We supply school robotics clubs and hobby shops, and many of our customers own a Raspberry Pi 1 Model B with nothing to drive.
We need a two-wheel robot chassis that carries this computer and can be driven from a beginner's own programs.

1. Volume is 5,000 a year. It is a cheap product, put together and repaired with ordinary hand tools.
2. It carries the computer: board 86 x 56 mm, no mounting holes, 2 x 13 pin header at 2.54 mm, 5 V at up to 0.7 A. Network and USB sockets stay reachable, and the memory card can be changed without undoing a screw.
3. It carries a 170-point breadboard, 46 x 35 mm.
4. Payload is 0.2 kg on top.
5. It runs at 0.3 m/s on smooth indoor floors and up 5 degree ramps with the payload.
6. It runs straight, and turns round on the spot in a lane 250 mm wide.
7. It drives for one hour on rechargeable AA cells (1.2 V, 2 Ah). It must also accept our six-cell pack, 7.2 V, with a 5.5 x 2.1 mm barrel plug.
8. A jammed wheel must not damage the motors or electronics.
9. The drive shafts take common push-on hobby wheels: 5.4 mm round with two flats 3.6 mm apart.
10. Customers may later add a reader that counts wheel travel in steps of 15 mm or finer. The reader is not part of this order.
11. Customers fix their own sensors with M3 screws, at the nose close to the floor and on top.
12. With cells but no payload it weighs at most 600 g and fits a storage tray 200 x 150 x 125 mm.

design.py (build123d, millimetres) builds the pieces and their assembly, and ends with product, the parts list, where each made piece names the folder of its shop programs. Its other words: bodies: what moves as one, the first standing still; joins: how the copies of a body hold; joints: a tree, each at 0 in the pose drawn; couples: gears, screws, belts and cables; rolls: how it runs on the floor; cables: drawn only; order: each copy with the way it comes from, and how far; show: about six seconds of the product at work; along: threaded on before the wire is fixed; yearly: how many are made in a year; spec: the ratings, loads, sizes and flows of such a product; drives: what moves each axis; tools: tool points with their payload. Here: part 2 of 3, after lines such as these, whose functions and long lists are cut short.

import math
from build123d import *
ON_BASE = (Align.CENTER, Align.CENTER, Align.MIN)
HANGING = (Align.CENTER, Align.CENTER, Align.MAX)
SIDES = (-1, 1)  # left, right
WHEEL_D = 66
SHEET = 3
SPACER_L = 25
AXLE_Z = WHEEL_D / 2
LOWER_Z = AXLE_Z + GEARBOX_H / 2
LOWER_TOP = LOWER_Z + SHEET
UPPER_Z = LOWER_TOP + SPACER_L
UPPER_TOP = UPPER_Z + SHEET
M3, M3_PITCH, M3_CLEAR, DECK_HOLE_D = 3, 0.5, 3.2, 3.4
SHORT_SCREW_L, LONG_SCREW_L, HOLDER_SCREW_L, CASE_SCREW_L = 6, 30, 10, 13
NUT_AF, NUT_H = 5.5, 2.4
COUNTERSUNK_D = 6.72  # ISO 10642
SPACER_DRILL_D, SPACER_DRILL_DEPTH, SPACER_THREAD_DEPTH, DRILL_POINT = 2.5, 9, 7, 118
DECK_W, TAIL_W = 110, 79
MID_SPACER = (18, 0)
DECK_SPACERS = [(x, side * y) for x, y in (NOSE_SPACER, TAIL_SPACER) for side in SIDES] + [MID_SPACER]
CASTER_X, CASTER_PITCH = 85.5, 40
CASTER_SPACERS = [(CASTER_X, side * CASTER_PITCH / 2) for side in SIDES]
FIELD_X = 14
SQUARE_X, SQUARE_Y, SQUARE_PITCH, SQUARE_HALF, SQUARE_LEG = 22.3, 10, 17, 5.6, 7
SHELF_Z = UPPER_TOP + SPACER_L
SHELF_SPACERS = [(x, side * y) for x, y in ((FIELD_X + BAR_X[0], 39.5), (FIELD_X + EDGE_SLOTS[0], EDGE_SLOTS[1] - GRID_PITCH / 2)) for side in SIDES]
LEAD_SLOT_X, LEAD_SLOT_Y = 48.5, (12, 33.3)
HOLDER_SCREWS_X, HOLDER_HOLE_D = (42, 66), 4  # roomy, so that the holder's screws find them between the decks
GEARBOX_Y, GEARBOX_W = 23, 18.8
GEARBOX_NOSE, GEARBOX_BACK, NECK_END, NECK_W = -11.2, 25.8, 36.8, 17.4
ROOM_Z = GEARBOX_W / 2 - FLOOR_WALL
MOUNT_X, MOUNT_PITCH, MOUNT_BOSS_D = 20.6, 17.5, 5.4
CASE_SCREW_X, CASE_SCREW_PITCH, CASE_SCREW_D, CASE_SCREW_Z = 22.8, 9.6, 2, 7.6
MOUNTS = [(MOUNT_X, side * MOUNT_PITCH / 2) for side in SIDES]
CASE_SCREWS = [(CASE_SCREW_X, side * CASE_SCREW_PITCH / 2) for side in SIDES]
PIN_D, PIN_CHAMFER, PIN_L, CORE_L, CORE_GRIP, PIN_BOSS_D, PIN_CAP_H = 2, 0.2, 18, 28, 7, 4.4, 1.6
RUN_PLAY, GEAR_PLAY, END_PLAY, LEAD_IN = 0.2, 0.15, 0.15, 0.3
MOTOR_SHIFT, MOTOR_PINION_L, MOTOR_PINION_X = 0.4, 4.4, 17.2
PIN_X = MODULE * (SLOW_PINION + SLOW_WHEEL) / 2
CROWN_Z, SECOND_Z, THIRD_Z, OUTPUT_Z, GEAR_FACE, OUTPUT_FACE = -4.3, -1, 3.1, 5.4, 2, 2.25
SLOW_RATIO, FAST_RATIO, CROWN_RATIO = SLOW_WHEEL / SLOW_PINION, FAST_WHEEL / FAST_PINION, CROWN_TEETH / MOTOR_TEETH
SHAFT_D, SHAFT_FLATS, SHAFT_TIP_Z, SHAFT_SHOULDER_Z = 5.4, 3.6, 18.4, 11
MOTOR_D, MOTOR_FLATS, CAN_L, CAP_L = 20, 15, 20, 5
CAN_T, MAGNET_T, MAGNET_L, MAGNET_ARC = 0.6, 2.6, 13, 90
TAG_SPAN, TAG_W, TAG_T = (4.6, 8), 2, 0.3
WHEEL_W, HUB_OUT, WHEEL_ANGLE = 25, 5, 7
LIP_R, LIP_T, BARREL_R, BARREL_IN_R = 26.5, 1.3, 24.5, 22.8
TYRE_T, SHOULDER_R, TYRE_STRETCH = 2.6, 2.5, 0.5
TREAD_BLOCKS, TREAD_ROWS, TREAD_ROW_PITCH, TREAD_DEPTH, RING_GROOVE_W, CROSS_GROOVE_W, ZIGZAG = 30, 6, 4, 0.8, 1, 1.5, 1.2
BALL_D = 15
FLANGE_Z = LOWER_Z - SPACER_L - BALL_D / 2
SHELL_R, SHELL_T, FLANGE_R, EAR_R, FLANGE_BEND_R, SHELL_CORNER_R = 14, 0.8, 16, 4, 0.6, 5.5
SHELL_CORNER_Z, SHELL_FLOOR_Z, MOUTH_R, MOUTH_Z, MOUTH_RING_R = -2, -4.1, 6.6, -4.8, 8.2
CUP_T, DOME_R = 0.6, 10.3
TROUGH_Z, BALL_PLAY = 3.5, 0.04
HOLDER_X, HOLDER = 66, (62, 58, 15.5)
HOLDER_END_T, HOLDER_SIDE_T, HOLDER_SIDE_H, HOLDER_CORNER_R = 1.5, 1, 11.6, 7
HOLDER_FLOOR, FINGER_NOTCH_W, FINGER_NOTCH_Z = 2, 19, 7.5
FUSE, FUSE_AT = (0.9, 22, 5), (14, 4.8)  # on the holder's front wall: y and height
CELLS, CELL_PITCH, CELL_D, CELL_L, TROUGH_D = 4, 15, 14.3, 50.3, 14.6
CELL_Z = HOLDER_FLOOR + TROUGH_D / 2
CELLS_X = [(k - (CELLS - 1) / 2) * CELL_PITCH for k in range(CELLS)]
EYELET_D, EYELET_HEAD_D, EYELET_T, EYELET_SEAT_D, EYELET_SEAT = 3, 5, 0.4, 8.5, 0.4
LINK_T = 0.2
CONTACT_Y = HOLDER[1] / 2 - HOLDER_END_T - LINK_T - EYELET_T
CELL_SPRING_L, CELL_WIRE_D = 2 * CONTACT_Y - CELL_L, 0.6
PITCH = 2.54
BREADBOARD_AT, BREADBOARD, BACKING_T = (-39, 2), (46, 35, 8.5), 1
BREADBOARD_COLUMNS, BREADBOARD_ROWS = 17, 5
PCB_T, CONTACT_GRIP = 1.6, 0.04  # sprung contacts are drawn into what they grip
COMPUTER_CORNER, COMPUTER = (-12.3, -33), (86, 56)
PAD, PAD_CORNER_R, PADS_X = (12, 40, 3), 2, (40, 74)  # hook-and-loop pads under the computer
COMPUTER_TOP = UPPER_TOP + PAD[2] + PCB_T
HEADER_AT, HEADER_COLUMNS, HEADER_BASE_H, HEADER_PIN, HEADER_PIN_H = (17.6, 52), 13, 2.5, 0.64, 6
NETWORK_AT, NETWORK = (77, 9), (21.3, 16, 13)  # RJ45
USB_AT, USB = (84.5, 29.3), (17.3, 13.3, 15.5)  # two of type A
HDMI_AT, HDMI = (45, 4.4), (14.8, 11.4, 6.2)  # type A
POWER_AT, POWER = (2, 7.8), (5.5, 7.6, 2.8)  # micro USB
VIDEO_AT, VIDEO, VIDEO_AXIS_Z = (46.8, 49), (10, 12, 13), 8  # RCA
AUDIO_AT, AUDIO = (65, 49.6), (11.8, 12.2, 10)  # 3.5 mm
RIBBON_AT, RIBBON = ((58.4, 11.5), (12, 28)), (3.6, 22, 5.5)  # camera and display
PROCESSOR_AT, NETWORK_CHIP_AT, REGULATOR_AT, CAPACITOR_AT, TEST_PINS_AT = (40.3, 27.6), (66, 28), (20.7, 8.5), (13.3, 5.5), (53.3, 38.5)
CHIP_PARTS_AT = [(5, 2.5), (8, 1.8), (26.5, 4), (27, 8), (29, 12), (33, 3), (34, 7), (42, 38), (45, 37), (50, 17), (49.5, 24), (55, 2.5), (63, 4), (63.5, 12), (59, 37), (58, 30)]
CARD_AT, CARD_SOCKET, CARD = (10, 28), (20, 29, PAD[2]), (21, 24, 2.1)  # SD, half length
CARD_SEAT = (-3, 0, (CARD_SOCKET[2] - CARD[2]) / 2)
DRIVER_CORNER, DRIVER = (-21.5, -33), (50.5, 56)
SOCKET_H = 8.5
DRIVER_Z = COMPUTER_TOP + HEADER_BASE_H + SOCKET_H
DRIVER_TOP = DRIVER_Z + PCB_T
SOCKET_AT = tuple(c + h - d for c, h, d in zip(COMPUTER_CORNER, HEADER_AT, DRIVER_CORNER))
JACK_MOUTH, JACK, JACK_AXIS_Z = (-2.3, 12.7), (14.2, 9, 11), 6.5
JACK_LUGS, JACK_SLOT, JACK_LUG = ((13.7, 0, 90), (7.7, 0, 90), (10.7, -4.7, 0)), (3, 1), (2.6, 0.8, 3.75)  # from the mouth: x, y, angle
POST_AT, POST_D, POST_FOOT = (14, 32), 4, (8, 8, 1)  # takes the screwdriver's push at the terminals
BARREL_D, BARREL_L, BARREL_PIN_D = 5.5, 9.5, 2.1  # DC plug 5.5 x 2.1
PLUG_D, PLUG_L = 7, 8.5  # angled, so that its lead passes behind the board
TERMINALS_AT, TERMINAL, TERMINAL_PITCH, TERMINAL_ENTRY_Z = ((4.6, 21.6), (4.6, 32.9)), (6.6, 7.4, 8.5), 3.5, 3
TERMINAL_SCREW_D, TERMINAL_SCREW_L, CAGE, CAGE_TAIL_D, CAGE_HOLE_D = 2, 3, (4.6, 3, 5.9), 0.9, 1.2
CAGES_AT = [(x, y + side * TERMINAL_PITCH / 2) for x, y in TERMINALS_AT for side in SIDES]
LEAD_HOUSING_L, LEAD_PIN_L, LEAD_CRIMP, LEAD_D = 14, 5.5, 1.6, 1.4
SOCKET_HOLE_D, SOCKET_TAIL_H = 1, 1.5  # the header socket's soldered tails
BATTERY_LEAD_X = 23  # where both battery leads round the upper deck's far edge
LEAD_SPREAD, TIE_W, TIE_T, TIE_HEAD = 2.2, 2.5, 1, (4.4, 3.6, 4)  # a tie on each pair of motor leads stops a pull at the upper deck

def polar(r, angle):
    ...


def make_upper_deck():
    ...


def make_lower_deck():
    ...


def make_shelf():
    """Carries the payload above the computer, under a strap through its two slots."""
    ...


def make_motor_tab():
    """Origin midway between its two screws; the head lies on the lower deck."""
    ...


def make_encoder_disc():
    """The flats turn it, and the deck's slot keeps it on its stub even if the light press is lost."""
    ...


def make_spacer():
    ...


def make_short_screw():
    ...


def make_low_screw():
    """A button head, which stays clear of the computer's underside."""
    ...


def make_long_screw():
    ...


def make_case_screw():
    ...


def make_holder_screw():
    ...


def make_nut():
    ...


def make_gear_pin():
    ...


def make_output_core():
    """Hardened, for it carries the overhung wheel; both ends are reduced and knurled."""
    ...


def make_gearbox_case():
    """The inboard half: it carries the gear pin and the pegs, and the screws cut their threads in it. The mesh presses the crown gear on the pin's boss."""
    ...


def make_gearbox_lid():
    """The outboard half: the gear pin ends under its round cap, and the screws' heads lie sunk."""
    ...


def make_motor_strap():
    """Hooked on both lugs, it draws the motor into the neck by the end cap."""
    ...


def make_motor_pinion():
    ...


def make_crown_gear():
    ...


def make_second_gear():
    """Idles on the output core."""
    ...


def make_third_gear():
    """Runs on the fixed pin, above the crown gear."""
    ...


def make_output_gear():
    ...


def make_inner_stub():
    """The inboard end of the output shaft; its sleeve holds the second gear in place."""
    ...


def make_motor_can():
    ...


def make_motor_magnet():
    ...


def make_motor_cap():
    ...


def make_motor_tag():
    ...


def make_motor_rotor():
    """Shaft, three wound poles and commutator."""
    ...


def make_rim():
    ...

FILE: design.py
def tyre_room():
    """Half section of the room inside the tyre."""
    crown_r, bead_r, bead_z = WHEEL_D / 2 - TYRE_T, BARREL_R - TYRE_STRETCH, WHEEL_W / 2 - TYRE_T - 0.4
    with BuildSketch(Plane.XZ) as room:
        with Locations((0, WHEEL_W / 2)):
            Rectangle(crown_r, 2 * bead_z, align=(Align.MIN, Align.CENTER))
        fillet(room.vertices().group_by(Axis.X)[-1], 1.5)
        Rectangle(bead_r, WHEEL_W, align=Align.MIN)
    return room.sketch


def make_tyre():
    r = WHEEL_D / 2
    with BuildPart() as tyre:
        with BuildSketch(Plane.XZ) as section:
            Rectangle(r, WHEEL_W, align=Align.MIN)
            fillet(section.vertices().group_by(Axis.X)[-1], SHOULDER_R)
            with Locations((0, 0), (0, WHEEL_W - LIP_T)):  # the beads lie behind the rim's lips
                Rectangle(LIP_R + 0.2, LIP_T, align=Align.MIN, mode=Mode.SUBTRACT)
            with Locations((r, WHEEL_W / 2)), GridLocations(0, TREAD_ROW_PITCH, 1, TREAD_ROWS - 1):
                Rectangle(2 * TREAD_DEPTH, RING_GROOVE_W, mode=Mode.SUBTRACT)
        revolve(axis=Axis.Z)
        revolve(tyre_room(), Axis.Z, mode=Mode.SUBTRACT)
        with BuildSketch(Plane.YZ.offset(r)):  # a cross groove zigzags over the tread, and turns at every second ring groove
            way = [((-1) ** k * ZIGZAG, WHEEL_W / 2 + (2 * k - 3) * TREAD_ROW_PITCH) for k in range(4)]
            Polygon(*[(y + CROSS_GROOVE_W / 2, z) for y, z in way], *[(y - CROSS_GROOVE_W / 2, z) for y, z in reversed(way)], align=None)
        groove = extrude(amount=TREAD_DEPTH - 0.05, both=True, mode=Mode.PRIVATE)
        with PolarLocations(0, TREAD_BLOCKS):
            add(groove, mode=Mode.SUBTRACT)
    return tyre.part


# ---------------------------------------------------------------- caster (bought)

def shell_room(inset):
    """Half section of all that lies within the shell's outer face (inset 0) or its inner face."""
    with BuildSketch(Plane.XZ) as room:
        with BuildLine():
            r, top = SHELL_R - inset, FLANGE_Z - SHELL_T + inset
            wall = FilletPolyline((MOUTH_RING_R, SHELL_FLOOR_Z + inset), (r, SHELL_CORNER_Z + inset), (r, top), (CASTER_PITCH, top),
                                  radius=(SHELL_CORNER_R - inset, FLANGE_BEND_R + inset))
            Polyline(wall @ 1, (CASTER_PITCH, SPACER_L), (0, SPACER_L), (0, SHELL_FLOOR_Z + inset), wall @ 0)
        make_face()
    return room.sketch


def flange_outline():
    lean = math.degrees(math.asin((FLANGE_R - EAR_R) / (CASTER_PITCH / 2)))
    waist, ear = polar(FLANGE_R, lean), Vector(0, CASTER_PITCH / 2) + Vector(polar(EAR_R, lean))
    with BuildSketch() as outline:
        with BuildLine():
            CenterArc((0, 0), FLANGE_R, -lean, 2 * lean)
            Line(waist, ear)
            CenterArc((0, CASTER_PITCH / 2), EAR_R, lean, 180 - 2 * lean)
            Line((-ear.X, ear.Y), (-waist[0], waist[1]))
            CenterArc((0, 0), FLANGE_R, 180 - lean, 2 * lean)
            Line((-waist[0], -waist[1]), (-ear.X, -ear.Y))
            CenterArc((0, -CASTER_PITCH / 2), EAR_R, 180 + lean, 180 - 2 * lean)
            Line((ear.X, -ear.Y), (waist[0], -waist[1]))
        make_face()
    return outline.sketch


def make_caster_shell():
    with BuildPart() as shell:
        revolve(shell_room(0), Axis.Z)
        with Locations((0, 0, MOUTH_Z)):  # the stepped ring that keeps the ball in
            Cone(MOUTH_RING_R - 0.5, MOUTH_RING_R, SHELL_FLOOR_Z - MOUTH_Z, align=ON_BASE)
        revolve(shell_room(SHELL_T), Axis.Z, mode=Mode.SUBTRACT)
        extrude(flange_outline(), SPACER_L, both=True, mode=Mode.INTERSECT)
        Sphere(BALL_D / 2 + RUN_PLAY, mode=Mode.SUBTRACT)
        Hole(MOUTH_R)
        with GridLocations(0, CASTER_PITCH, 1, 2):
            Hole(M3_CLEAR / 2)
    return shell.part


def make_caster_cup():
    """The cover, whose dome shows from above; its rim ends flush with the flange."""
    rim_r = SHELL_R - SHELL_T
    with BuildPart() as cup:
        with BuildSketch(Plane.XZ) as section:
            with Locations((0, TROUGH_Z - CUP_T)):
                Rectangle(rim_r, FLANGE_Z - TROUGH_Z + CUP_T, align=Align.MIN)
            with Locations((0, TROUGH_Z)):
                Rectangle(rim_r - CUP_T, FLANGE_Z, align=Align.MIN, mode=Mode.SUBTRACT)
            Circle(DOME_R)
            Circle((BALL_D + BALL_PLAY) / 2, mode=Mode.SUBTRACT)
            Rectangle(rim_r, FLANGE_Z, align=Align.MIN, mode=Mode.INTERSECT)
            fillet(section.vertices().filter_by_position(Axis.Y, TROUGH_Z - 0.1, TROUGH_Z + 0.1), 1.2)
        revolve(axis=Axis.Z)
    return cup.part


def make_caster_ball():
    with BuildPart() as ball:
        Sphere(BALL_D / 2)
    return ball.part


# ---------------------------------------------------------------- battery holder (bought)

def make_battery_holder():
    length, width, height = HOLDER
    inner_w = width - 2 * HOLDER_END_T
    screws = [(x - HOLDER_X, 0, HOLDER_FLOOR) for x in HOLDER_SCREWS_X]
    with BuildPart() as holder:
        Box(*HOLDER, align=ON_BASE)
        fillet(holder.edges().filter_by(Axis.Y).group_by(Axis.Z)[-1], HOLDER_CORNER_R)
        fillet(holder.edges().filter_by(Axis.Y).group_by(Axis.Z)[0], 1)
        with Locations((0, 0, HOLDER_SIDE_H)):
            Box(length, inner_w, height, align=ON_BASE, mode=Mode.SUBTRACT)
        with Locations([(x, 0, CELL_Z) for x in CELLS_X]):
            Cylinder(TROUGH_D / 2, inner_w, rotation=(90, 0, 0), mode=Mode.SUBTRACT)
        with Locations((0, 0, HOLDER_FLOOR)), GridLocations(0, inner_w - 4, 1, 2):  # the troughs stop short of the end walls
            Box(length - 2 * HOLDER_SIDE_T, 4, height, align=ON_BASE, mode=Mode.SUBTRACT)
        with BuildSketch(Plane.YZ):  # finger notch through the side walls and the ribs between the cells
            with Locations((0, FINGER_NOTCH_Z)):
                RectangleRounded(FINGER_NOTCH_W, height, 2, align=(Align.CENTER, Align.MIN))
        extrude(amount=length, both=True, mode=Mode.SUBTRACT)
        with Locations(screws):
            CounterSinkHole(M3_CLEAR / 2, COUNTERSUNK_D / 2, counter_sink_angle=90)
        for side in SIDES:
            with Locations([(x, side * width / 2, CELL_Z) for x in CELLS_X]):
                Cylinder(EYELET_SEAT_D / 2, 2 * EYELET_SEAT, rotation=(90, 0, 0), mode=Mode.SUBTRACT)
                Cylinder(EYELET_D / 2, 2 * HOLDER_END_T, rotation=(90, 0, 0), mode=Mode.SUBTRACT)
            with Locations((0, side * width / 2, CELL_Z - 2)):
                Box(3, 2 * EYELET_SEAT, 5, mode=Mode.SUBTRACT)
    return holder.part


def make_holder_eyelet():
    """z = 0 is the contact face; the rolled end lies outside the wall."""
    grip = LINK_T + HOLDER_END_T - EYELET_SEAT
    with BuildPart() as eyelet:
        Cylinder(EYELET_D / 2, grip + 2 * EYELET_T, align=ON_BASE)
        with Locations((0, 0, 0), (0, 0, EYELET_T + grip)):
            Cylinder(EYELET_HEAD_D / 2, EYELET_T, align=ON_BASE)
        Hole(EYELET_D / 2 - 0.25)
    return eyelet.part


def make_holder_link():
    """Joins two neighbouring eyelets inside the wall."""
    with BuildPart() as link:
        with BuildSketch():
            SlotCenterToCenter(CELL_PITCH, EYELET_HEAD_D)
            with GridLocations(CELL_PITCH, 0, 2, 1):
                Circle(EYELET_D / 2, mode=Mode.SUBTRACT)
        extrude(amount=LINK_T)
    return link.part


def make_holder_tag():
    """Takes a battery lead under an end eyelet."""
    with BuildPart() as tag:
        with BuildSketch():
            Circle(EYELET_HEAD_D / 2)
            Rectangle(2, HOLDER[2] - CELL_Z + 1, align=(Align.CENTER, Align.MIN))
            Circle(EYELET_D / 2, mode=Mode.SUBTRACT)
        extrude(amount=LINK_T)
    return tag.part


def make_holder_spring():
    """A conical spring, 8 long when free, at its fitted length; its first turn is caught by the eyelet's head."""
    r = EYELET_HEAD_D / 2
    with BuildPart() as spring:
        with BuildSketch(Plane.XZ):
            Polygon((r, -EYELET_T), (r + CELL_WIRE_D, -EYELET_T), (r + CELL_WIRE_D, 0), (r - CELL_WIRE_D, CELL_SPRING_L),
                    (r - 2 * CELL_WIRE_D, CELL_SPRING_L), (r - CELL_WIRE_D / 2, 0), (r, 0), align=None)
        revolve(axis=Axis.Z)
    return spring.part


def make_battery_fuse():
    """A flat resettable fuse with a solder strap at each end."""
    with BuildPart() as fuse:
        Box(FUSE[0], FUSE[1] - 8, FUSE[2])
        Box(FUSE[0] / 3, FUSE[1], FUSE[2] - 1.5)
    return fuse.part


def make_cell():
    with BuildPart() as cell:
        Cylinder(CELL_D / 2, CELL_L - 1.2, align=ON_BASE)
        chamfer(cell.edges().filter_by(GeomType.CIRCLE), 0.4)
        Cylinder(2.55, CELL_L, align=ON_BASE)
    return cell.part


# ---------------------------------------------------------------- breadboard and computer (bought)

def block(size):
    with BuildPart() as body:
        Box(*size, align=ON_BASE)
    return body.part


def make_breadboard():
    with BuildPart() as board:
        Box(*BREADBOARD, align=ON_BASE)
        fillet(board.edges().filter_by(Axis.Z), 0.8)
        with BuildSketch(Plane.XY.offset(BREADBOARD[2])):
            Rectangle(BREADBOARD[0] - 12, 2.4)
            with GridLocations(0, (BREADBOARD_ROWS + 2) * PITCH, 1, 2), GridLocations(PITCH, PITCH, BREADBOARD_COLUMNS, BREADBOARD_ROWS):
                Rectangle(1.2, 1.2)
        extrude(amount=-3, mode=Mode.SUBTRACT)
    return board.part


def make_breadboard_backing():
    return block((BREADBOARD[0] - 0.6, BREADBOARD[1] - 0.6, BACKING_T))


def make_fixing_pad():
    with BuildPart() as pad:
        with BuildSketch():
            RectangleRounded(*PAD[:2], PAD_CORNER_R)
        extrude(amount=PAD[2])
    return pad.part


def make_computer_board():
    with BuildPart() as board:
        Box(*COMPUTER, PCB_T, align=(Align.MIN, Align.MIN, Align.MAX))
    return board.part


def header_pins():
    return GridLocations(PITCH, PITCH, HEADER_COLUMNS, 2)


def make_computer_header():
    with BuildPart() as header:
        Box(HEADER_COLUMNS * PITCH, 2 * PITCH, HEADER_BASE_H, align=ON_BASE)
        with header_pins():
            Box(HEADER_PIN, HEADER_PIN, HEADER_BASE_H + HEADER_PIN_H, align=ON_BASE)
    return header.part


def make_network_socket():
    length, width, height = NETWORK
    with BuildPart() as socket:
        Box(*NETWORK, align=ON_BASE)
        fillet(socket.edges().filter_by(Axis.X).group_by(Axis.Z)[-1], 0.5)
        with BuildSketch(Plane.YZ.offset(length / 2)):  # takes an 8P8C plug, latch down
            with Locations((0, 7.4)):
                Rectangle(11.9, 7)
            with Locations((0, 2.6)):
                Rectangle(6.2, 2.6)
        extrude(amount=-15, mode=Mode.SUBTRACT)
        with BuildSketch(Plane.XZ.offset(width / 2)):  # folded-over flaps of the shield
            Polygon((-length / 2, 0.5), (3 - length / 2, 0.5), (3 - length / 2, height - 3.3), (-length / 2, height - 0.8), align=None)
            Polygon((3.4 - length / 2, height - 3), (0, height - 3), (2.5, height - 0.6), (0.5 - length / 2, height - 0.6), align=None)
        extrude(amount=0.25)
        with Locations((1.6 - length / 2, -width / 2 - 0.25, 2)):  # the flap is spot-welded
            Cylinder(0.5, 0.4, rotation=(90, 0, 0), mode=Mode.SUBTRACT)
    return socket.part


def finger_slot():
    """The slot round a spring finger of a shield; the finger's root is at the origin, and it points to -x."""
    with BuildPart() as slot:
        Box(7.5, 3, 0.5, align=(Align.MAX, Align.CENTER, Align.CENTER))
        Box(6.5, 1.8, 0.5, align=(Align.MAX, Align.CENTER, Align.CENTER), mode=Mode.SUBTRACT)
    return slot.part


def make_usb_socket():
    length, width, height = USB
    with BuildPart() as socket:
        Box(*USB, align=ON_BASE)
        fillet(socket.edges().filter_by(Axis.X), 0.6)
        with BuildSketch(Plane.YZ.offset(length / 2)):
            with Locations((0, height / 2)), GridLocations(0, 8.4, 1, 2):
                Rectangle(12.5, 5.1)
                with Locations((0, 1.1)):
                    Rectangle(11, 1.8, mode=Mode.SUBTRACT)
        extrude(amount=-9, mode=Mode.SUBTRACT)
        finger = finger_slot()
        with Locations((length / 2 - 1.6, 0, height)), GridLocations(0, 6, 1, 2):
            add(finger, mode=Mode.SUBTRACT)
        with Locations([Location((length / 2 - 1.6, side * width / 2, height / 2 + level * 4.2), (90, 0, 0)) for side in SIDES for level in SIDES]):
            add(finger, mode=Mode.SUBTRACT)
        with Locations((-length / 2, 0, height)):  # the back's flap is folded over the top
            Box(4, width - 3.5, 0.5, align=(Align.MIN, Align.CENTER, Align.CENTER))
        with Locations((1.8 - length / 2, 0, height + 0.25), (-1.5, 0, height)):  # dimples stake the shield
            Cylinder(0.6, 0.4, mode=Mode.SUBTRACT)
        with Locations([(x, side * width / 2, z) for x, z in ((-4, height - 1.8), (-2, height - 3.8)) for side in SIDES]):
            Cylinder(0.5, 0.4, rotation=(90, 0, 0), mode=Mode.SUBTRACT)
        with Locations((length / 2, 0, height / 2)):  # flared lips guide the plugs
            Box(0.6, width - 2.5, 2.4)
            with Locations([(0, 0, side * height / 2) for side in SIDES]):
                Box(0.6, width - 2.5, 0.8)
            with GridLocations(0, width, 1, 2), Locations([(0, 0, level * 4.2) for level in SIDES]):
                Box(0.6, 0.8, 3.6)
    return socket.part


def make_hdmi_socket():
    width, length, height = HDMI
    with BuildPart() as socket:
        Box(*HDMI, align=ON_BASE)
        chamfer(socket.edges().filter_by(Axis.Y).group_by(Axis.Z)[0], 2)
        fillet(socket.edges().filter_by(Axis.Y).group_by(Axis.Z)[-1], 0.7)
        with BuildSketch(Plane.XZ.offset(length / 2)) as mouth:
            with Locations((0, height - 0.5)):
                Rectangle(14, 4.6, align=(Align.CENTER, Align.MAX))
            chamfer(mouth.vertices().group_by(Axis.Y)[0], 1.6)
            with Locations((0, height - 2.6)):
                Rectangle(10.5, 1.3, mode=Mode.SUBTRACT)
        extrude(amount=-7, mode=Mode.SUBTRACT)
        with Locations((0, 0, height)):  # dimples stake the shield
            with Locations((0, length / 2 - 2)), GridLocations(10, 0, 2, 1):
                Box(1.6, 0.9, 0.5, mode=Mode.SUBTRACT)
            with Locations((0, -2)), GridLocations(7, 0, 2, 1):
                Cylinder(0.4, 0.4, mode=Mode.SUBTRACT)
    return socket.part


def make_power_socket():
    with BuildPart() as socket:
        Box(*POWER, align=ON_BASE)
        fillet(socket.edges().filter_by(Axis.X), 0.7)
        with Locations((-POWER[0] / 2, 0, POWER[2] / 2)):
            Box(8, 6.9, 1.85, mode=Mode.SUBTRACT)
    return socket.part


def make_video_jack():
    width, length, height = VIDEO
    with BuildPart() as jack:
        Box(*VIDEO, align=ON_BASE)
        chamfer(jack.edges().filter_by(Axis.Y).group_by(Axis.Z)[-1], 0.7)
        with Locations((0, 0, height)):
            Box(3.4, length, 1.6, mode=Mode.SUBTRACT)
        with Locations((0, -length / 2, 0)):  # the open back, with ribs that guide the contacts, and two feet
            Box(width - 2, 10, height - 2, align=ON_BASE, mode=Mode.SUBTRACT)
            Box(1.4, 4, height, align=ON_BASE, mode=Mode.SUBTRACT)
            Box(width, 2, 3, align=ON_BASE, mode=Mode.SUBTRACT)
            with Locations((0, 0.5, 2.5)), GridLocations(2, 0, 4, 1):
                Box(1, 5, 3, align=(Align.CENTER, Align.MIN, Align.MIN))
            with GridLocations(4.6, 0, 2, 1):
                Box(1.6, 5.5, 3, align=(Align.CENTER, Align.MIN, Align.MIN))
        with Locations((0, -1, 0)):  # the cheeks step out
            Box(width + 0.4, 3, height - 3, align=(Align.CENTER, Align.MIN, Align.MIN))
        with Locations((0, length / 2, VIDEO_AXIS_Z)):
            Cylinder(3, 8, rotation=(90, 0, 0), mode=Mode.SUBTRACT)
    return jack.part


def make_video_sleeve():
    with BuildPart() as sleeve:
        Cylinder(8.3 / 2, 9, align=ON_BASE)
        fillet(sleeve.edges().sort_by(Axis.Z)[-1], 0.6)
        Cylinder(3, 4, align=HANGING)
        Hole(3.3 / 2)
    return sleeve.part


def make_audio_jack():
    width, length, height = AUDIO
    with BuildPart() as jack:
        Box(*AUDIO, align=ON_BASE)
        with Locations(Location((0, length / 2, height - 3.5), (-90, 0, 0))):
            Cylinder(3.3, 3.4, align=ON_BASE)
            Cylinder(1.8, 20, mode=Mode.SUBTRACT)
        with Locations((-1.2, -length / 2, height / 2)):
            Box(1.8, 2, 3, mode=Mode.SUBTRACT)
        with Locations((0, -length / 2, 0)):  # it stands on its legs
            Box(width - 1.5, 3, 1.2, align=ON_BASE, mode=Mode.SUBTRACT)
            with Locations((-2, 0.3, 0)), GridLocations(2.4, 0, 3, 1):
                Box(0.7, 0.3, 1.5, align=ON_BASE)
        with Locations((0, 0.8 - length / 2, height)), GridLocations(4, 0, 3, 1):  # the contacts' latch windows
            Box(1.4, 0.8, 1, mode=Mode.SUBTRACT)
    return jack.part


def make_ribbon_socket():
    with BuildPart() as socket:
        Box(*RIBBON[:2], RIBBON[2] - 1, align=ON_BASE)
        with Locations((0.7, 0, RIBBON[2] - 1)):
            Box(0.8, RIBBON[1] - 3, 6, mode=Mode.SUBTRACT)
    return socket.part


def make_ribbon_latch():
    with BuildPart() as latch:
        Box(*RIBBON[:2], 1, align=ON_BASE)
        with Locations((-RIBBON[0] / 2, 0, 0)):
            Box(2.4, RIBBON[1] - 4, 2, mode=Mode.SUBTRACT)
        with Locations((0.7, 0, 0)):
            Box(0.8, RIBBON[1] - 3, 2.5, align=HANGING)
    return latch.part


def make_processor():
    return block((12, 12, 1.3))


def make_network_chip():
    return block((9, 9, 0.9))


def make_computer_regulator():
    with BuildPart() as regulator:
        Box(6.5, 3.6, 1.7, align=ON_BASE)
        with Locations((0, -2.6, 0)), GridLocations(2.3, 0, 3, 1):
            Box(0.7, 1.8, 0.8, align=ON_BASE)
        with Locations((0, 2.6, 0)):
            Box(3, 1.8, 0.8, align=ON_BASE)
    return regulator.part


def make_computer_capacitor():
    with BuildPart() as capacitor:
        Cylinder(3.15, 8, align=ON_BASE)
        fillet(capacitor.edges().sort_by(Axis.Z)[-1], 0.5)
        Box(6.6, 6.6, 1, align=ON_BASE)
    return capacitor.part


def make_test_pins():
    with BuildPart() as pins:
        Box(PITCH, 8 * PITCH, HEADER_BASE_H, align=ON_BASE)
        with GridLocations(0, PITCH, 1, 8):
            Box(HEADER_PIN, HEADER_PIN, HEADER_BASE_H + HEADER_PIN_H, align=ON_BASE)
    return pins.part


def make_chip_part():
    return block((2, 1.25, 0.9))


def make_card_socket():
    with BuildPart() as socket:
        Box(*CARD_SOCKET, align=ON_BASE)
        with Locations(CARD_SEAT):
            Box(*CARD[:2], CARD[2] - CONTACT_GRIP, align=ON_BASE, mode=Mode.SUBTRACT)
    return socket.part


def make_memory_card():
    return block(CARD)


# ---------------------------------------------------------------- driver board and its connectors

def make_driver_board():
    with BuildPart() as board:
        Box(*DRIVER, PCB_T, align=Align.MIN)
        with BuildSketch():
            with Locations(JACK_MOUTH), Locations([Location((x, y), angle) for x, y, angle in JACK_LUGS]):
                SlotOverall(*JACK_SLOT)
            with Locations(SOCKET_AT), header_pins():
                Circle(SOCKET_HOLE_D / 2)
            with Locations(CAGES_AT):
                Circle(CAGE_HOLE_D / 2)
        extrude(amount=PCB_T, mode=Mode.SUBTRACT)
    return board.part


def make_header_socket():
    """2 x 13 at 2.54, on the driver board's underside."""
    with BuildPart() as socket:
        Box(HEADER_COLUMNS * PITCH, 2 * PITCH, SOCKET_H, align=ON_BASE)
        with header_pins():
            Box(HEADER_PIN - CONTACT_GRIP, HEADER_PIN, SOCKET_H, align=ON_BASE, mode=Mode.SUBTRACT)
    return socket.part


def make_socket_tail():
    """From the tip of the computer's pin up through the socket and the board."""
    with BuildPart() as tail:
        Box(HEADER_PIN - CONTACT_GRIP, HEADER_PIN, SOCKET_H - HEADER_PIN_H + PCB_T + SOCKET_TAIL_H, align=ON_BASE)
        chamfer(tail.edges().group_by(Axis.Z)[-1], 0.15)
    return tail.part


def make_power_jack():
    """Origin under its mouth, which faces -x."""
    length, width, height = JACK
    from_mouth = (Align.MIN, Align.CENTER, Align.MIN)
    with BuildPart() as jack:
        Box(3.4, width, height, align=from_mouth)
        Box(length, width - 0.6, JACK_AXIS_Z, align=from_mouth)
        with Locations(JACK_LUGS[-1][:2]):
            Box(JACK_LUG[0] + 1.4, width / 4, JACK_LUG[2] + 1, align=(Align.CENTER, Align.MIN, Align.MIN))
        with Locations(Location((0, 0, JACK_AXIS_Z), (0, 90, 0))):
            Cylinder(width / 2 - 0.4, length, align=ON_BASE)
            Cylinder((BARREL_D - CONTACT_GRIP) / 2, BARREL_L + 0.5, align=ON_BASE, mode=Mode.SUBTRACT)
            with Locations((0, 0, 1.5)):
                Cylinder(BARREL_PIN_D / 2, BARREL_L, align=ON_BASE)
        with Locations([Location((x, y), angle) for x, y, angle in JACK_LUGS]):
            add(make_jack_lug(), mode=Mode.SUBTRACT)
    return jack.part


def make_jack_lug():
    with BuildPart() as lug:
        Box(*JACK_LUG, align=ON_BASE)
        Box(*JACK_LUG[:2], PCB_T + SOCKET_TAIL_H, align=HANGING)
    return lug.part


def make_board_post():
    with BuildPart() as post:
        Box(*POST_FOOT, align=ON_BASE)
        Cylinder(POST_D / 2, DRIVER_Z - COMPUTER_TOP, align=ON_BASE)
    return post.part


def make_cable_tie():
    """Hangs from z = 0 round two leads."""
    with BuildPart() as tie:
        with BuildSketch():
            SlotCenterToCenter(LEAD_SPREAD, LEAD_D + 2 * TIE_T)
            SlotCenterToCenter(LEAD_SPREAD, LEAD_D, mode=Mode.SUBTRACT)
        extrude(amount=-TIE_W)
        with Locations((0, LEAD_D / 2, 0)):
            Box(*TIE_HEAD, align=(Align.CENTER, Align.MIN, Align.MAX))
    return tie.part


def make_battery_plug():
    """Origin on the jack's mouth; the lead leaves towards +y."""
    with BuildPart() as plug:
        with Locations(Rot(0, -90, 0)):
            Cone(PLUG_D / 2, PLUG_D / 2 - 0.8, PLUG_L, align=ON_BASE)
            Cylinder(BARREL_D / 2, BARREL_L, align=HANGING)
            Cylinder(BARREL_PIN_D / 2, BARREL_L, align=HANGING, mode=Mode.SUBTRACT)
        fillet(plug.edges().filter_by(GeomType.CIRCLE).sort_by(Axis.X)[0], 1)
        with Locations(Location((3 - PLUG_L, 0, 0), (-90, 0, 0))):
            Cone(2, 1.7, 7, align=ON_BASE)
    return plug.part


def make_screw_terminal():
    """Two ways at 3.5; the wires enter from -x."""
    depth, width, height = TERMINAL
    with BuildPart() as terminal:
        Box(*TERMINAL, align=ON_BASE)
        chamfer(terminal.edges().filter_by(Axis.Y).group_by(Axis.Z)[-1].sort_by(Axis.X)[0], 0.7)
        with GridLocations(0, TERMINAL_PITCH, 1, 2):
            Box(*CAGE, align=ON_BASE, mode=Mode.SUBTRACT)
            Cylinder(1.45, height, align=ON_BASE, mode=Mode.SUBTRACT)
            with Locations((-depth / 2, 0, TERMINAL_ENTRY_Z)):
                Box(depth, 2.2, 2.2, mode=Mode.SUBTRACT)
            with Locations((depth / 2 - 1, 0, height)):  # test slot
                Box(0.6, 2.4, 1.6, mode=Mode.SUBTRACT)
    return terminal.part


def make_terminal_cage():
    """The brass clamp of one way; its tail is soldered in the board."""
    with BuildPart() as cage:
        Box(*CAGE, align=ON_BASE)
        Cylinder(CAGE_TAIL_D / 2, PCB_T + SOCKET_TAIL_H, align=HANGING)
        with Locations((0, 0, TERMINAL_ENTRY_Z - HEADER_PIN / 2)):
            Box(CAGE[0], 1.4, 1.2, align=ON_BASE, mode=Mode.SUBTRACT)
            Cylinder(TERMINAL_SCREW_D / 2, CAGE[2], align=ON_BASE, mode=Mode.SUBTRACT)
    return cage.part


def make_terminal_screw():
    """z = 0 is its tip, which bears on the lead's pin."""
    with BuildPart() as screw:
        Cylinder(TERMINAL_SCREW_D / 2, TERMINAL_SCREW_L, align=ON_BASE)
        with Locations((0, 0, TERMINAL_SCREW_L)):
            Cylinder(1.35, 1.3, align=ON_BASE)
        with Locations((0, 0, TERMINAL_SCREW_L + 1.3)):
            Box(3, 0.5, 1.2, mode=Mode.SUBTRACT)
    return screw.part


def make_lead_pin():
    """The pin that is crimped on a motor lead's end; it points to +x."""
    with BuildPart() as pin:
        with Locations((-1, 0, 0)):
            Box(LEAD_HOUSING_L - 1, LEAD_CRIMP, LEAD_CRIMP, align=(Align.MAX, Align.CENTER, Align.CENTER))
            Box(LEAD_PIN_L + 1, HEADER_PIN, HEADER_PIN, align=(Align.MIN, Align.CENTER, Align.CENTER))
    return pin.part


def make_lead_housing():
    with BuildPart() as housing:
        Box(LEAD_HOUSING_L, PITCH, PITCH, align=(Align.MAX, Align.CENTER, Align.CENTER))
        add(make_lead_pin(), mode=Mode.SUBTRACT)
        with Locations((-4, 0, PITCH / 2)):  # latch window
            Box(3, 1.4, 0.6, mode=Mode.SUBTRACT)
    return housing.part


# ---------------------------------------------------------------- places

GEARBOXES = [Location((0, side * GEARBOX_Y, AXLE_Z), (-90 * side, 0, 0)) for side in SIDES]
FLIP = Rot(180, 0, 0)
OUTPUT_TURN = Rot(0, 0, WHEEL_ANGLE)
THIRD_AT = Location((PIN_X, 0, THIRD_Z), -WHEEL_ANGLE * SLOW_RATIO)
SECOND_AT = Location((0, 0, SECOND_Z), WHEEL_ANGLE * SLOW_RATIO ** 2)
CROWN_AT = Location((PIN_X, 0, 0), -WHEEL_ANGLE * SLOW_RATIO ** 2 * FAST_RATIO)
MOTOR_AT = Plane((GEARBOX_BACK, 0, 0), x_dir=(0, -1, 0), z_dir=(-1, 0, 0)).location
ROTOR_AT = MOTOR_AT * Rot(0, 0, WHEEL_ANGLE * SLOW_RATIO ** 2 * FAST_RATIO * CROWN_RATIO)
TAGS_AT = [MOTOR_AT * Location((side * sum(TAG_SPAN) / 2, MOTOR_FLATS / 2, -CAN_L - TAG_W), (-90, 0, 90 - 90 * side)) for side in SIDES]
WHEEL_AT = OUTPUT_TURN * Pos(0, 0, SHAFT_SHOULDER_Z + HUB_OUT)
CLAMP_Z = GEARBOX_W / 2 + SHEET
CASTER_AT = Pos(CASTER_X, 0, BALL_D / 2)
HOLDER_Z = LOWER_TOP + NUT_H  # a nut on each of its screws lifts it level with the heads of the caster's screws
FUSE_PLACE = Vector(HOLDER_X - (HOLDER[0] + FUSE[0]) / 2, FUSE_AT[0], HOLDER_Z + FUSE_AT[1])
COMPUTER_AT = Pos(*COMPUTER_CORNER, COMPUTER_TOP)
DRIVER_AT = Pos(*DRIVER_CORNER, DRIVER_TOP)
LEAD_RISE = (FIELD_X + SQUARE_X + 2.3, SQUARE_Y + 2 * SQUARE_PITCH - SQUARE_HALF)  # where the motor leads pass the upper deck
LEAD_PINS_AT = [(x - TERMINAL[0] / 2, y, TERMINAL_ENTRY_Z) for x, y in CAGES_AT]


def holder_wall(x, side):
    """A place on the axis of a cell, in the contact faces on that side; z points out through the wall."""
    return Location((HOLDER_X + x, side * CONTACT_Y, HOLDER_Z + CELL_Z), (-90 * side, 0, 90 + 90 * side))


PLUS_SIDES = [(-1) ** k for k in range(CELLS)]  # the cells lie head to tail, and both leads leave on the far side

if __name__ == "__main__":
    tab, disc, spacer, short_screw, long_screw, nut = make_motor_tab(), make_encoder_disc(), make_spacer(), make_short_screw(), make_long_screw(), make_nut()
    case, lid, strap, case_screw, pin, core = make_gearbox_case(), make_gearbox_lid(), make_motor_strap(), make_case_screw(), make_gear_pin(), make_output_core()
    pinion, crown, second, third, output, stub = make_motor_pinion(), make_crown_gear(), make_second_gear(), make_third_gear(), make_output_gear(), make_inner_stub()
    can, magnet, cap, tag, rotor = make_motor_can(), make_motor_magnet(), make_motor_cap(), make_motor_tag(), make_motor_rotor()
    rim, tyre, holder_screw = make_rim(), make_tyre(), make_holder_screw()
    eyelet, link, holder_tag, spring, cell = make_holder_eyelet(), make_holder_link(), make_holder_tag(), make_holder_spring(), make_cell()
    pad, ribbon, latch, chip, terminal, lead_pin = make_fixing_pad(), make_ribbon_socket(), make_ribbon_latch(), make_chip_part(), make_screw_terminal(), make_lead_pin()
    cage, terminal_screw, lead_housing, tail = make_terminal_cage(), make_terminal_screw(), make_lead_housing(), make_socket_tail()
    lug, tie = make_jack_lug(), make_cable_tie()
    assembly = Compound(children=[
        Pos(0, 0, LOWER_Z) * make_lower_deck(),  # Lower deck-1
        Pos(0, 0, UPPER_Z) * make_upper_deck(),  # Upper deck-1
        Pos(0, 0, SHELF_Z) * make_shelf(),  # Shelf-1
        *[Pos(x, y, LOWER_TOP) * spacer for x, y in DECK_SPACERS],  # Spacer
        *[Pos(x, y, LOWER_Z - SPACER_L) * spacer for x, y in CASTER_SPACERS],  # Spacer
        *[Pos(x, y, UPPER_TOP) * spacer for x, y in SHELF_SPACERS],  # Spacer
        *[Pos(x, y, LOWER_Z) * FLIP * short_screw for x, y in DECK_SPACERS],  # Short screw
        *[Pos(x, y, UPPER_TOP) * short_screw for x, y in DECK_SPACERS[:-1]],  # Short screw
        Pos(*MID_SPACER, UPPER_TOP) * make_low_screw(),  # Low screw-1
        *[Pos(x, y, LOWER_TOP) * short_screw for x, y in CASTER_SPACERS],  # Short screw
        *[Pos(x, y, LOWER_Z - SPACER_L - SHELL_T) * FLIP * short_screw for x, y in CASTER_SPACERS],  # Short screw
        *[Pos(x, y, UPPER_Z) * FLIP * short_screw for x, y in SHELF_SPACERS],  # Short screw
        *[Pos(x, y, SHELF_Z + SHEET) * short_screw for x, y in SHELF_SPACERS],  # Short screw

        *[Location((MOUNT_X, side * GEARBOX_Y + face * (CLAMP_Z - SHEET / 2) + SHEET / 2, AXLE_Z), (90, 0, 0)) * tab for side in SIDES for face in (-side, side)],  # Motor tab
        *[box * Pos(x, y, CLAMP_Z) * long_screw for box in GEARBOXES for x, y in MOUNTS],  # Long screw
        *[box * Location((x, y, -CLAMP_Z), 30) * FLIP * nut for box in GEARBOXES for x, y in MOUNTS],  # Nut
        *[box * FLIP * case for box in GEARBOXES],  # Gearbox case
        *[box * lid for box in GEARBOXES],  # Gearbox lid
        *[box * Pos(x, y, CASE_SCREW_Z) * case_screw for box in GEARBOXES for x, y in CASE_SCREWS],  # Case screw
        *[box * Pos(PIN_X, 0, -ROOM_Z) * pin for box in GEARBOXES],  # Gear pin
        *[box * CROWN_AT * crown for box in GEARBOXES],  # Crown gear
        *[box * SECOND_AT * second for box in GEARBOXES],  # Second gear
        *[box * THIRD_AT * third for box in GEARBOXES],  # Third gear
        *[box * OUTPUT_TURN * output for box in GEARBOXES],  # Output gear
        *[box * Pos(0, 0, -CORE_L / 2) * core for box in GEARBOXES],  # Output core
        *[box * OUTPUT_TURN * FLIP * stub for box in GEARBOXES],  # Inner stub
        *[box * OUTPUT_TURN * Pos(0, 0, -SHAFT_TIP_Z) * disc for box in GEARBOXES],  # Encoder disc
        *[box * MOTOR_AT * can for box in GEARBOXES],  # Motor can
        *[box * MOTOR_AT * Rot(0, 0, turn - MAGNET_ARC / 2) * magnet for box in GEARBOXES for turn in (0, 180)],  # Motor magnet
        *[box * MOTOR_AT * cap for box in GEARBOXES],  # Motor cap
        *[box * place * tag for box in GEARBOXES for place in TAGS_AT],  # Motor tag
        *[box * ROTOR_AT * rotor for box in GEARBOXES],  # Motor rotor
        *[box * ROTOR_AT * Pos(0, 0, GEARBOX_BACK - MOTOR_PINION_X - MOTOR_PINION_L) * pinion for box in GEARBOXES],  # Motor pinion
        *[box * strap for box in GEARBOXES],  # Motor strap
        *[box * WHEEL_AT * rim for box in GEARBOXES],  # Rim
        *[box * WHEEL_AT * tyre for box in GEARBOXES],  # Tyre
        CASTER_AT * make_caster_shell(),  # Caster shell-1
        CASTER_AT * make_caster_cup(),  # Caster cup-1
        CASTER_AT * make_caster_ball(),  # Caster ball-1
        Pos(HOLDER_X, 0, HOLDER_Z) * make_battery_holder(),  # Battery holder-1
        *[holder_wall(x, side) * eyelet for side in SIDES for x in CELLS_X],  # Holder eyelet
        *[holder_wall(x, side) * Pos(0, 0, EYELET_T) * link for x, side in ((-CELL_PITCH, -1), (0, 1), (CELL_PITCH, -1))],  # Holder link
        *[holder_wall(x, 1) * Pos(0, 0, EYELET_T) * holder_tag for x in (CELLS_X[0], CELLS_X[-1])],  # Holder tag
        *[holder_wall(x, -plus) * FLIP * spring for x, plus in zip(CELLS_X, PLUS_SIDES)],  # Holder spring
        *[holder_wall(x, plus) * Pos(0, 0, -CELL_L) * cell for x, plus in zip(CELLS_X, PLUS_SIDES)],  # Cell
        *[Pos(x, 0, HOLDER_Z + HOLDER_FLOOR) * holder_screw for x in HOLDER_SCREWS_X],  # Holder screw
        *[Pos(x, 0, z) * FLIP * nut for z in (HOLDER_Z, LOWER_Z) for x in HOLDER_SCREWS_X],  # Nut
        Pos(FUSE_PLACE) * make_battery_fuse(),  # Battery fuse-1
        Pos(*BREADBOARD_AT, UPPER_TOP) * make_breadboard_backing(),  # Breadboard backing-1
        Pos(*BREADBOARD_AT, UPPER_TOP + BACKING_T) * make_breadboard(),  # Breadboard-1
        *[COMPUTER_AT * Pos(x, COMPUTER[1] / 2, -PCB_T - PAD[2]) * pad for x in PADS_X],  # Fixing pad
        COMPUTER_AT * make_computer_board(),  # Computer board-1
        COMPUTER_AT * Pos(*HEADER_AT) * make_computer_header(),  # Computer header-1
        COMPUTER_AT * Pos(*NETWORK_AT) * make_network_socket(),  # Network socket-1
        COMPUTER_AT * Pos(*USB_AT) * make_usb_socket(),  # USB socket-1
        COMPUTER_AT * Pos(*HDMI_AT) * make_hdmi_socket(),  # HDMI socket-1
        COMPUTER_AT * Pos(*POWER_AT) * make_power_socket(),  # Power socket-1
        COMPUTER_AT * Pos(*VIDEO_AT) * make_video_jack(),  # Video jack-1
        COMPUTER_AT * Pos(*VIDEO_AT) * Location((0, VIDEO[1] / 2, VIDEO_AXIS_Z), (-90, 0, 0)) * make_video_sleeve(),  # Video sleeve-1
        COMPUTER_AT * Pos(*AUDIO_AT) * make_audio_jack(),  # Audio jack-1
        *[COMPUTER_AT * Pos(x, y) * ribbon for x, y in RIBBON_AT],  # Ribbon socket
        *[COMPUTER_AT * Pos(x, y, RIBBON[2] - 1) * latch for x, y in RIBBON_AT],  # Ribbon latch
        COMPUTER_AT * Pos(*PROCESSOR_AT) * make_processor(),  # Processor-1
        COMPUTER_AT * Pos(*NETWORK_CHIP_AT) * make_network_chip(),  # Network chip-1
        COMPUTER_AT * Pos(*REGULATOR_AT) * make_computer_regulator(),  # Computer regulator-1
        COMPUTER_AT * Pos(*CAPACITOR_AT) * make_computer_capacitor(),  # Computer capacitor-1
        COMPUTER_AT * Pos(*TEST_PINS_AT) * make_test_pins(),  # Test pins-1
        *[COMPUTER_AT * Pos(x, y) * chip for x, y in CHIP_PARTS_AT],  # Chip part
        COMPUTER_AT * Pos(*CARD_AT, -PCB_T - CARD_SOCKET[2]) * make_card_socket(),  # Card socket-1
        COMPUTER_AT * Pos(*CARD_AT, -PCB_T - CARD_SOCKET[2]) * Pos(CARD_SEAT) * make_memory_card(),  # Memory card-1
        Pos(*DRIVER_CORNER, DRIVER_Z) * make_driver_board(),  # Driver board-1
        DRIVER_AT * Pos(*SOCKET_AT, -PCB_T - SOCKET_H) * make_header_socket(),  # Header socket-1
        *[DRIVER_AT * Pos(*SOCKET_AT, HEADER_PIN_H - SOCKET_H - PCB_T) * place * tail for place in header_pins()],  # Socket tail
        DRIVER_AT * Pos(*JACK_MOUTH) * make_power_jack(),  # Power jack-1
        *[DRIVER_AT * Pos(*JACK_MOUTH) * Location((x, y), angle) * lug for x, y, angle in JACK_LUGS],  # Jack lug
        DRIVER_AT * Pos(*POST_AT, COMPUTER_TOP - DRIVER_TOP) * make_board_post(),  # Board post-1
        DRIVER_AT * Pos(*JACK_MOUTH, JACK_AXIS_Z) * make_battery_plug(),  # Battery plug-1
        *[DRIVER_AT * Pos(x, y) * terminal for x, y in TERMINALS_AT],  # Screw terminal
        *[DRIVER_AT * Pos(x, y) * cage for x, y in CAGES_AT],  # Terminal cage
        *[DRIVER_AT * Pos(x, y, TERMINAL_ENTRY_Z + HEADER_PIN / 2) * terminal_screw for x, y in CAGES_AT],  # Terminal screw
        *[DRIVER_AT * Pos(*place) * lead_pin for place in LEAD_PINS_AT],  # Lead pin
        *[DRIVER_AT * Pos(*place) * lead_housing for place in LEAD_PINS_AT],  # Lead housing
        *[Location((LEAD_RISE[0], side * LEAD_RISE[1], UPPER_Z), 90 + 90 * side) * tie for side in SIDES],  # Cable tie
    ])


# ---------------------------------------------------------------- product

UP, DOWN, TO_TAIL, TO_NOSE = [0, 0, 1], [0, 0, -1], [1, 0, 0], [-1, 0, 0]
FORWARD_TURN = [0, -1, 0]
DRIVE_SIDES = (("left", -1, 1), ("right", 1, 2))  # name, side, number of its copies
RED, YELLOW, WHITE, BLACK = "#d40f0c plastic", "#efe043 plastic", "#f1eee4 plastic", "black plastic"
MOTOR = "brushed DC motor, size 130, 4.5 V (6 V at most), 0.19 A unloaded, 1 A and 3.6 mN m stalled, knurled shaft"
CASTER_UNIT = "ball transfer unit, 15 mm ball on recirculating balls, pressed steel, two-hole flange 40, 10 kg"
HOLDER_UNIT = "battery holder 4 x AA, ABS, with springs and solder tags"
COMPUTER_UNIT = "single-board computer Raspberry Pi 1 Model B, 5 V 0.7 A"
TERMINAL_UNIT = "screw terminal, 2 ways, 3.5 mm, 6 A"
JACK_UNIT = "DC jack 5.5 x 2.1 for boards, 4 A"
SOCKET_UNIT = "pin socket 2 x 13, 2.54 mm, 3 A"
LEAD_END_UNIT = "crimp terminal pin 0.64 in a 2.54 mm housing, 3 A"
COMPUTER_PARTS = {  # finish, grams, copies; only the larger parts are drawn, without their legs
    "Computer board": ("#3d6f48 plastic", 16, 1), "Computer header": (BLACK, 1.6, 1), "Network socket": ("nickel", 5.5, 1), "USB socket": ("nickel", 5, 1),
    "HDMI socket": ("nickel", 1.6, 1), "Power socket": ("nickel", 0.3, 1), "Video jack": ("#f0d820 plastic", 1.6, 1), "Video sleeve": ("nickel", 1.4, 1),
    "Audio jack": (BLACK, 1.8, 1), "Ribbon socket": (WHITE, 0.5, 2), "Ribbon latch": (BLACK, 0.1, 2), "Processor": (BLACK, 0.5, 1), "Network chip": (BLACK, 0.2, 1),
    "Computer regulator": (BLACK, 0.1, 1), "Computer capacitor": ("aluminium", 0.4, 1), "Test pins": ("#4a4026 plastic", 0.5, 1),
    "Chip part": ("#8d8474 plastic", 0.01, len(CHIP_PARTS_AT)), "Card socket": (BLACK, 1.8, 1)}


def copies(name, *numbers):
    return [f"{name}-{n}" for n in numbers]


def every(name, count):
    return copies(name, *range(1, count + 1))


def pair(name, n):
    """The two copies that belong to drive side n."""
    return copies(name, 2 * n - 1, 2 * n)


def made(name, material, finish, **more):
    return {name: {"folder": name.lower().replace(" ", "_"), "material": material, "finish": finish, **more}}


def bought(name, unit, finish, material, grams, **more):
    return {name: {"bought": unit, "finish": finish, "material": material, "grams": grams, **more}}


def put(names, way=None, travel=20, **more):
    return {"put": [names] if isinstance(names, str) else names, **({"from": way, "travel": travel} if way else {}), **more}


def gearmotor_steps(name, side, n):
    outboard, inboard = [0, side, 0], [0, -side, 0]
    return [
        {"group": f"{name} motor", "steps": [
            put([f"Motor can-{n}", f"Motor cap-{n}", f"Motor rotor-{n}", *pair("Motor magnet", n), *pair("Motor tag", n)]),
            put(f"Motor pinion-{n}", TO_NOSE, 10)]},
        {"group": f"{name} gearmotor", "steps": [
            put(f"Gearbox case-{n}"),  # teeth, pins and journals are greased as they go in
            *[put(f"{piece}-{n}", outboard, 35) for piece in ("Gear pin", "Inner stub", "Output core", "Crown gear", "Second gear", "Third gear", "Output gear", "Gearbox lid")],
            put(pair("Case screw", n), outboard),
            put(f"@{name} motor", TO_TAIL, 30),
            put(f"Motor strap-{n}", TO_TAIL, 30),
            put(f"Encoder disc-{n}", inboard, 10)]},
        {"group": f"{name} wheel", "steps": [put(f"Rim-{n}"), put(f"Tyre-{n}", outboard, 30)]}]


def mounting_steps(name, side, n):
    """The deck lies upside down: the tabs stand on their heads, the gearmotor lies between them, and the upper nut waits in its nest."""
    (upper_nut, lower_nut), (upper_screw, lower_screw) = pair("Nut", n)[::side], pair("Long screw", n)[::side]
    return [put(pair("Motor tab", n), UP, 35), put(f"@{name} gearmotor", DOWN, 40), put(upper_nut, DOWN, 30),
            put([upper_screw, lower_screw], [0, side, 0], 35), put(lower_nut, path=[[0, -side * 6, 0], [0, 0, -15]])]


def lead(finish, d, *way):
    return {"d": d, "finish": finish, "through": [["frame", list(point), list(heading)] for point, heading in way]}


def motor_lead(side, red, pin, *above):
    """From a motor's tag through a slot in each deck, then by the points above to a pin in a terminal."""
    upper = red == (side < 0)  # red goes to the same brush of both motors, and the right motor lies upside down
    tag_x, tag_y, tag_z = GEARBOX_BACK + CAN_L + TAG_W, side * (GEARBOX_Y + MOTOR_FLATS / 2 + TAG_T), AXLE_Z + (7 if upper else -7)
    aside = -1 if red else 1
    shift = aside * LEAD_SPREAD / 2
    slot_y, rise = side * LEAD_SLOT_Y[1], (LEAD_RISE[0] + shift, side * LEAD_RISE[1])
    end = (DRIVER_AT * Pos(*LEAD_PINS_AT[pin]) * Pos(-LEAD_HOUSING_L, 0, 0)).position
    start = [((tag_x, tag_y, tag_z), (0, side * 0.6, 1))] if upper else [((tag_x, tag_y, tag_z), (aside * 0.3, side, 0.7)), ((LEAD_SLOT_X + aside * 1.5, side * 34.5, AXLE_Z), UP)]
    return lead("#d8324a rubber" if red else "black rubber", LEAD_D, *start,
                ((LEAD_SLOT_X + shift, slot_y, LOWER_Z + SHEET / 2), (-0.1, 0, 1)),
                ((*rise, UPPER_Z - TIE_W), UP), ((rise[0] - 0.3, rise[1], UPPER_Z + 1), (-0.3, 0, 1)), *above, (end, TO_TAIL))


def holder_tag_at(cell):
    return HOLDER_X + CELLS_X[cell], CONTACT_Y + EYELET_T, HOLDER_Z + HOLDER[2] + 0.5


def battery_lead(red, *start):
    """Both pass ahead of the right motor's leads and round the upper deck's far edge, where the plug needs no threading, then behind the boards to the plug."""
    shift = (LEAD_D / 2 + 0.05) * (-1 if red else 1)
    edge = (BATTERY_LEAD_X + shift, DECK_W / 2 + 2, UPPER_Z + SHEET / 2)
    outlet = (DRIVER_AT * Pos(*JACK_MOUTH, JACK_AXIS_Z) * Pos(3 - PLUG_L + shift, 7, 0)).position
    return lead("#d8324a rubber" if red else "black rubber", LEAD_D, *start, ((edge[0], edge[1] - 5.5, edge[2] - 5.5), (0, 1, 0)), (edge, UP),
                ((edge[0] - 1, edge[1] - 5.5 - shift / 2, edge[2] + 5.5), (-0.4, -1, 0)), ((8, 43 - shift, UPPER_TOP + 1.5), (-1, -0.3, 0)), ((-12, 38 - shift, UPPER_TOP + 2), (-1, -0.3, 0.1)),
                ((-26 + shift, 21, 86.5), (-0.2, -0.8, 0.7)), ((outlet.X, 2, outlet.Z - 1.2), (0, -1, 0.2)), (outlet, (0, -1, 0)))


FUSE_ENDS = [FUSE_PLACE + Vector(-LEAD_D / 2, side * (FUSE[1] / 2 - 1), 0) for side in SIDES]

product = {
    "name": "Two-wheel Raspberry Pi rover",
    "yearly": 5000,
    "pieces": {
        **made("Lower deck", "acrylic", RED), **made("Upper deck", "acrylic", RED), **made("Shelf", "acrylic", RED), **made("Motor tab", "acrylic", RED), **made("Encoder disc", "acrylic", RED),
        **made("Gearbox case", "ABS", YELLOW), **made("Gearbox lid", "ABS", YELLOW), **made("Motor strap", "TPU", "clear"),
        **made("Motor pinion", "PA6", WHITE), **made("Crown gear", "acetal (POM)", WHITE), **made("Second gear", "PA6", WHITE),
        **made("Third gear", "acetal (POM)", WHITE), **made("Output gear", "PA6", WHITE), **made("Inner stub", "PA6", WHITE),
        **made("Rim", "ABS", YELLOW), **made("Tyre", "rubber NR", "black rubber"),
        **made("Output core", "alloy steel 42CrMo4", "steel"), **made("Driver board", "FR4", "#d8231f plastic"),
        "Short screw": {"bought": f"ISO7045 M3x{SHORT_SCREW_L}"}, "Long screw": {"bought": f"ISO7045 M3x{LONG_SCREW_L}"},
        "Holder screw": {"bought": f"ISO10642 M3x{HOLDER_SCREW_L}", "finish": "zinc steel"}, "Nut": {"bought": "ISO4032 M3"},
        "Low screw": {"bought": f"ISO7380 M3x{SHORT_SCREW_L}", "finish": "zinc steel"},
        "Case screw": {"bought": f"TAPPING {CASE_SCREW_D}x{CASE_SCREW_L}"},
        "Gear pin": {"bought": f"ISO2338 {PIN_D}x{PIN_L}"},
        **bought("Spacer", f"hex standoff M3 x {SPACER_L}, tapped at both ends", "brass", "brass", 3, threads=[
            {"male": False, "d": M3, "pitch": M3_PITCH, "from": [0, 0, a], "to": [0, 0, b]} for a, b in ((0, SPACER_THREAD_DEPTH), (SPACER_L, SPACER_L - SPACER_THREAD_DEPTH))]),
        **bought("Caster shell", CASTER_UNIT, "zinc steel", "steel", 11), **bought("Caster cup", CASTER_UNIT, "zinc steel", "steel", 10),
        **bought("Caster ball", CASTER_UNIT, "steel", "steel", 13.8),
        "Cell": {"bought": "NiMH cell AA (HR6), 1.2 V, 2 Ah", "finish": "nickel", "grams": 25},
        **bought("Motor can", MOTOR, "zinc steel", "steel", 5.6), **bought("Motor magnet", MOTOR, "#3a3a3c paint", "ferrite", 2.1),
        **bought("Motor cap", MOTOR, BLACK, "PA6", 1.3), **bought("Motor tag", MOTOR, "copper", "phosphor bronze", 0.015), **bought("Motor rotor", MOTOR, "steel", "steel", 5.8),
        **bought("Battery holder", HOLDER_UNIT, BLACK, "ABS", 15), **bought("Holder eyelet", HOLDER_UNIT, "nickel", "brass", 0.13),
        **bought("Holder link", HOLDER_UNIT, "nickel", "steel", 0.12), **bought("Holder tag", HOLDER_UNIT, "nickel", "brass", 0.05),
        **bought("Holder spring", HOLDER_UNIT, "nickel", "spring steel", 0.2, flexible=True),
        **bought("Breadboard", "mini breadboard, 170 points", "#c9281c plastic", "ABS", 12.5),
        **bought("Breadboard backing", "reusable micro-suction foam pad, 1 mm, adhesive on its upper face", "white foam", "foam", 0.4),
        **{name: {"bought": COMPUTER_UNIT, "finish": finish, "grams": grams} for name, (finish, grams, _) in COMPUTER_PARTS.items()},
        **bought("Memory card", "SD memory card, half length, 8 GB", "#20306a plastic", "ABS", 1.4),
        **bought("Header socket", SOCKET_UNIT, BLACK, "PBT-GF30", 1.7), **bought("Socket tail", SOCKET_UNIT, "nickel", "phosphor bronze", 0.019),
        **bought("Power jack", JACK_UNIT, BLACK, "PBT-GF30", 1.4), **bought("Jack lug", JACK_UNIT, "nickel", "brass", 0.11),
        **bought("Battery fuse", "resettable strap fuse (PTC), 2.6 A hold, 15 V", "nickel", "steel", 0.35),
        **bought("Fixing pad", "self-adhesive hook-and-loop pad 12 x 40, mated pair", "black foam", "PA6", 0.5),
        **bought("Board post", "self-adhesive board support, 11 mm", WHITE, "PA6", 0.2), **bought("Cable tie", "cable tie 2.5 x 100", BLACK, "PA6", 0.1),
        **bought("Battery plug", "DC plug 5.5 x 2.1, angled, 4 A", BLACK, "PVC", 2),
        **bought("Screw terminal", TERMINAL_UNIT, "#3f8fe0 plastic", "PA6", 0.24),
        **bought("Terminal cage", TERMINAL_UNIT, "nickel", "brass", 0.55, threads=[{"male": False, "d": TERMINAL_SCREW_D, "pitch": 0.4, "from": [0, 0, CAGE[2]], "to": [0, 0, TERMINAL_ENTRY_Z]}]),
        **bought("Terminal screw", TERMINAL_UNIT, "zinc steel", "steel", 0.12, threads=[{"male": True, "d": TERMINAL_SCREW_D, "pitch": 0.4, "from": [0, 0, TERMINAL_SCREW_L], "to": [0, 0, 0]}]),
        **bought("Lead pin", LEAD_END_UNIT, "nickel", "brass", 0.1), **bought("Lead housing", LEAD_END_UNIT, BLACK, "PA6", 0.06)},
    "bodies": {"frame": ["Lower deck-1"], "caster ball": ["Caster ball-1"], **{
        f"{name} {body}": [f"{piece}-{n}" for piece in pieces] for name, _, n in DRIVE_SIDES for body, pieces in (
            ("wheel", ("Output gear", "Output core", "Inner stub", "Encoder disc", "Rim", "Tyre")), ("third gear", ("Third gear",)),
            ("second gear", ("Second gear",)), ("crown gear", ("Crown gear",)), ("rotor", ("Motor rotor", "Motor pinion")))}},
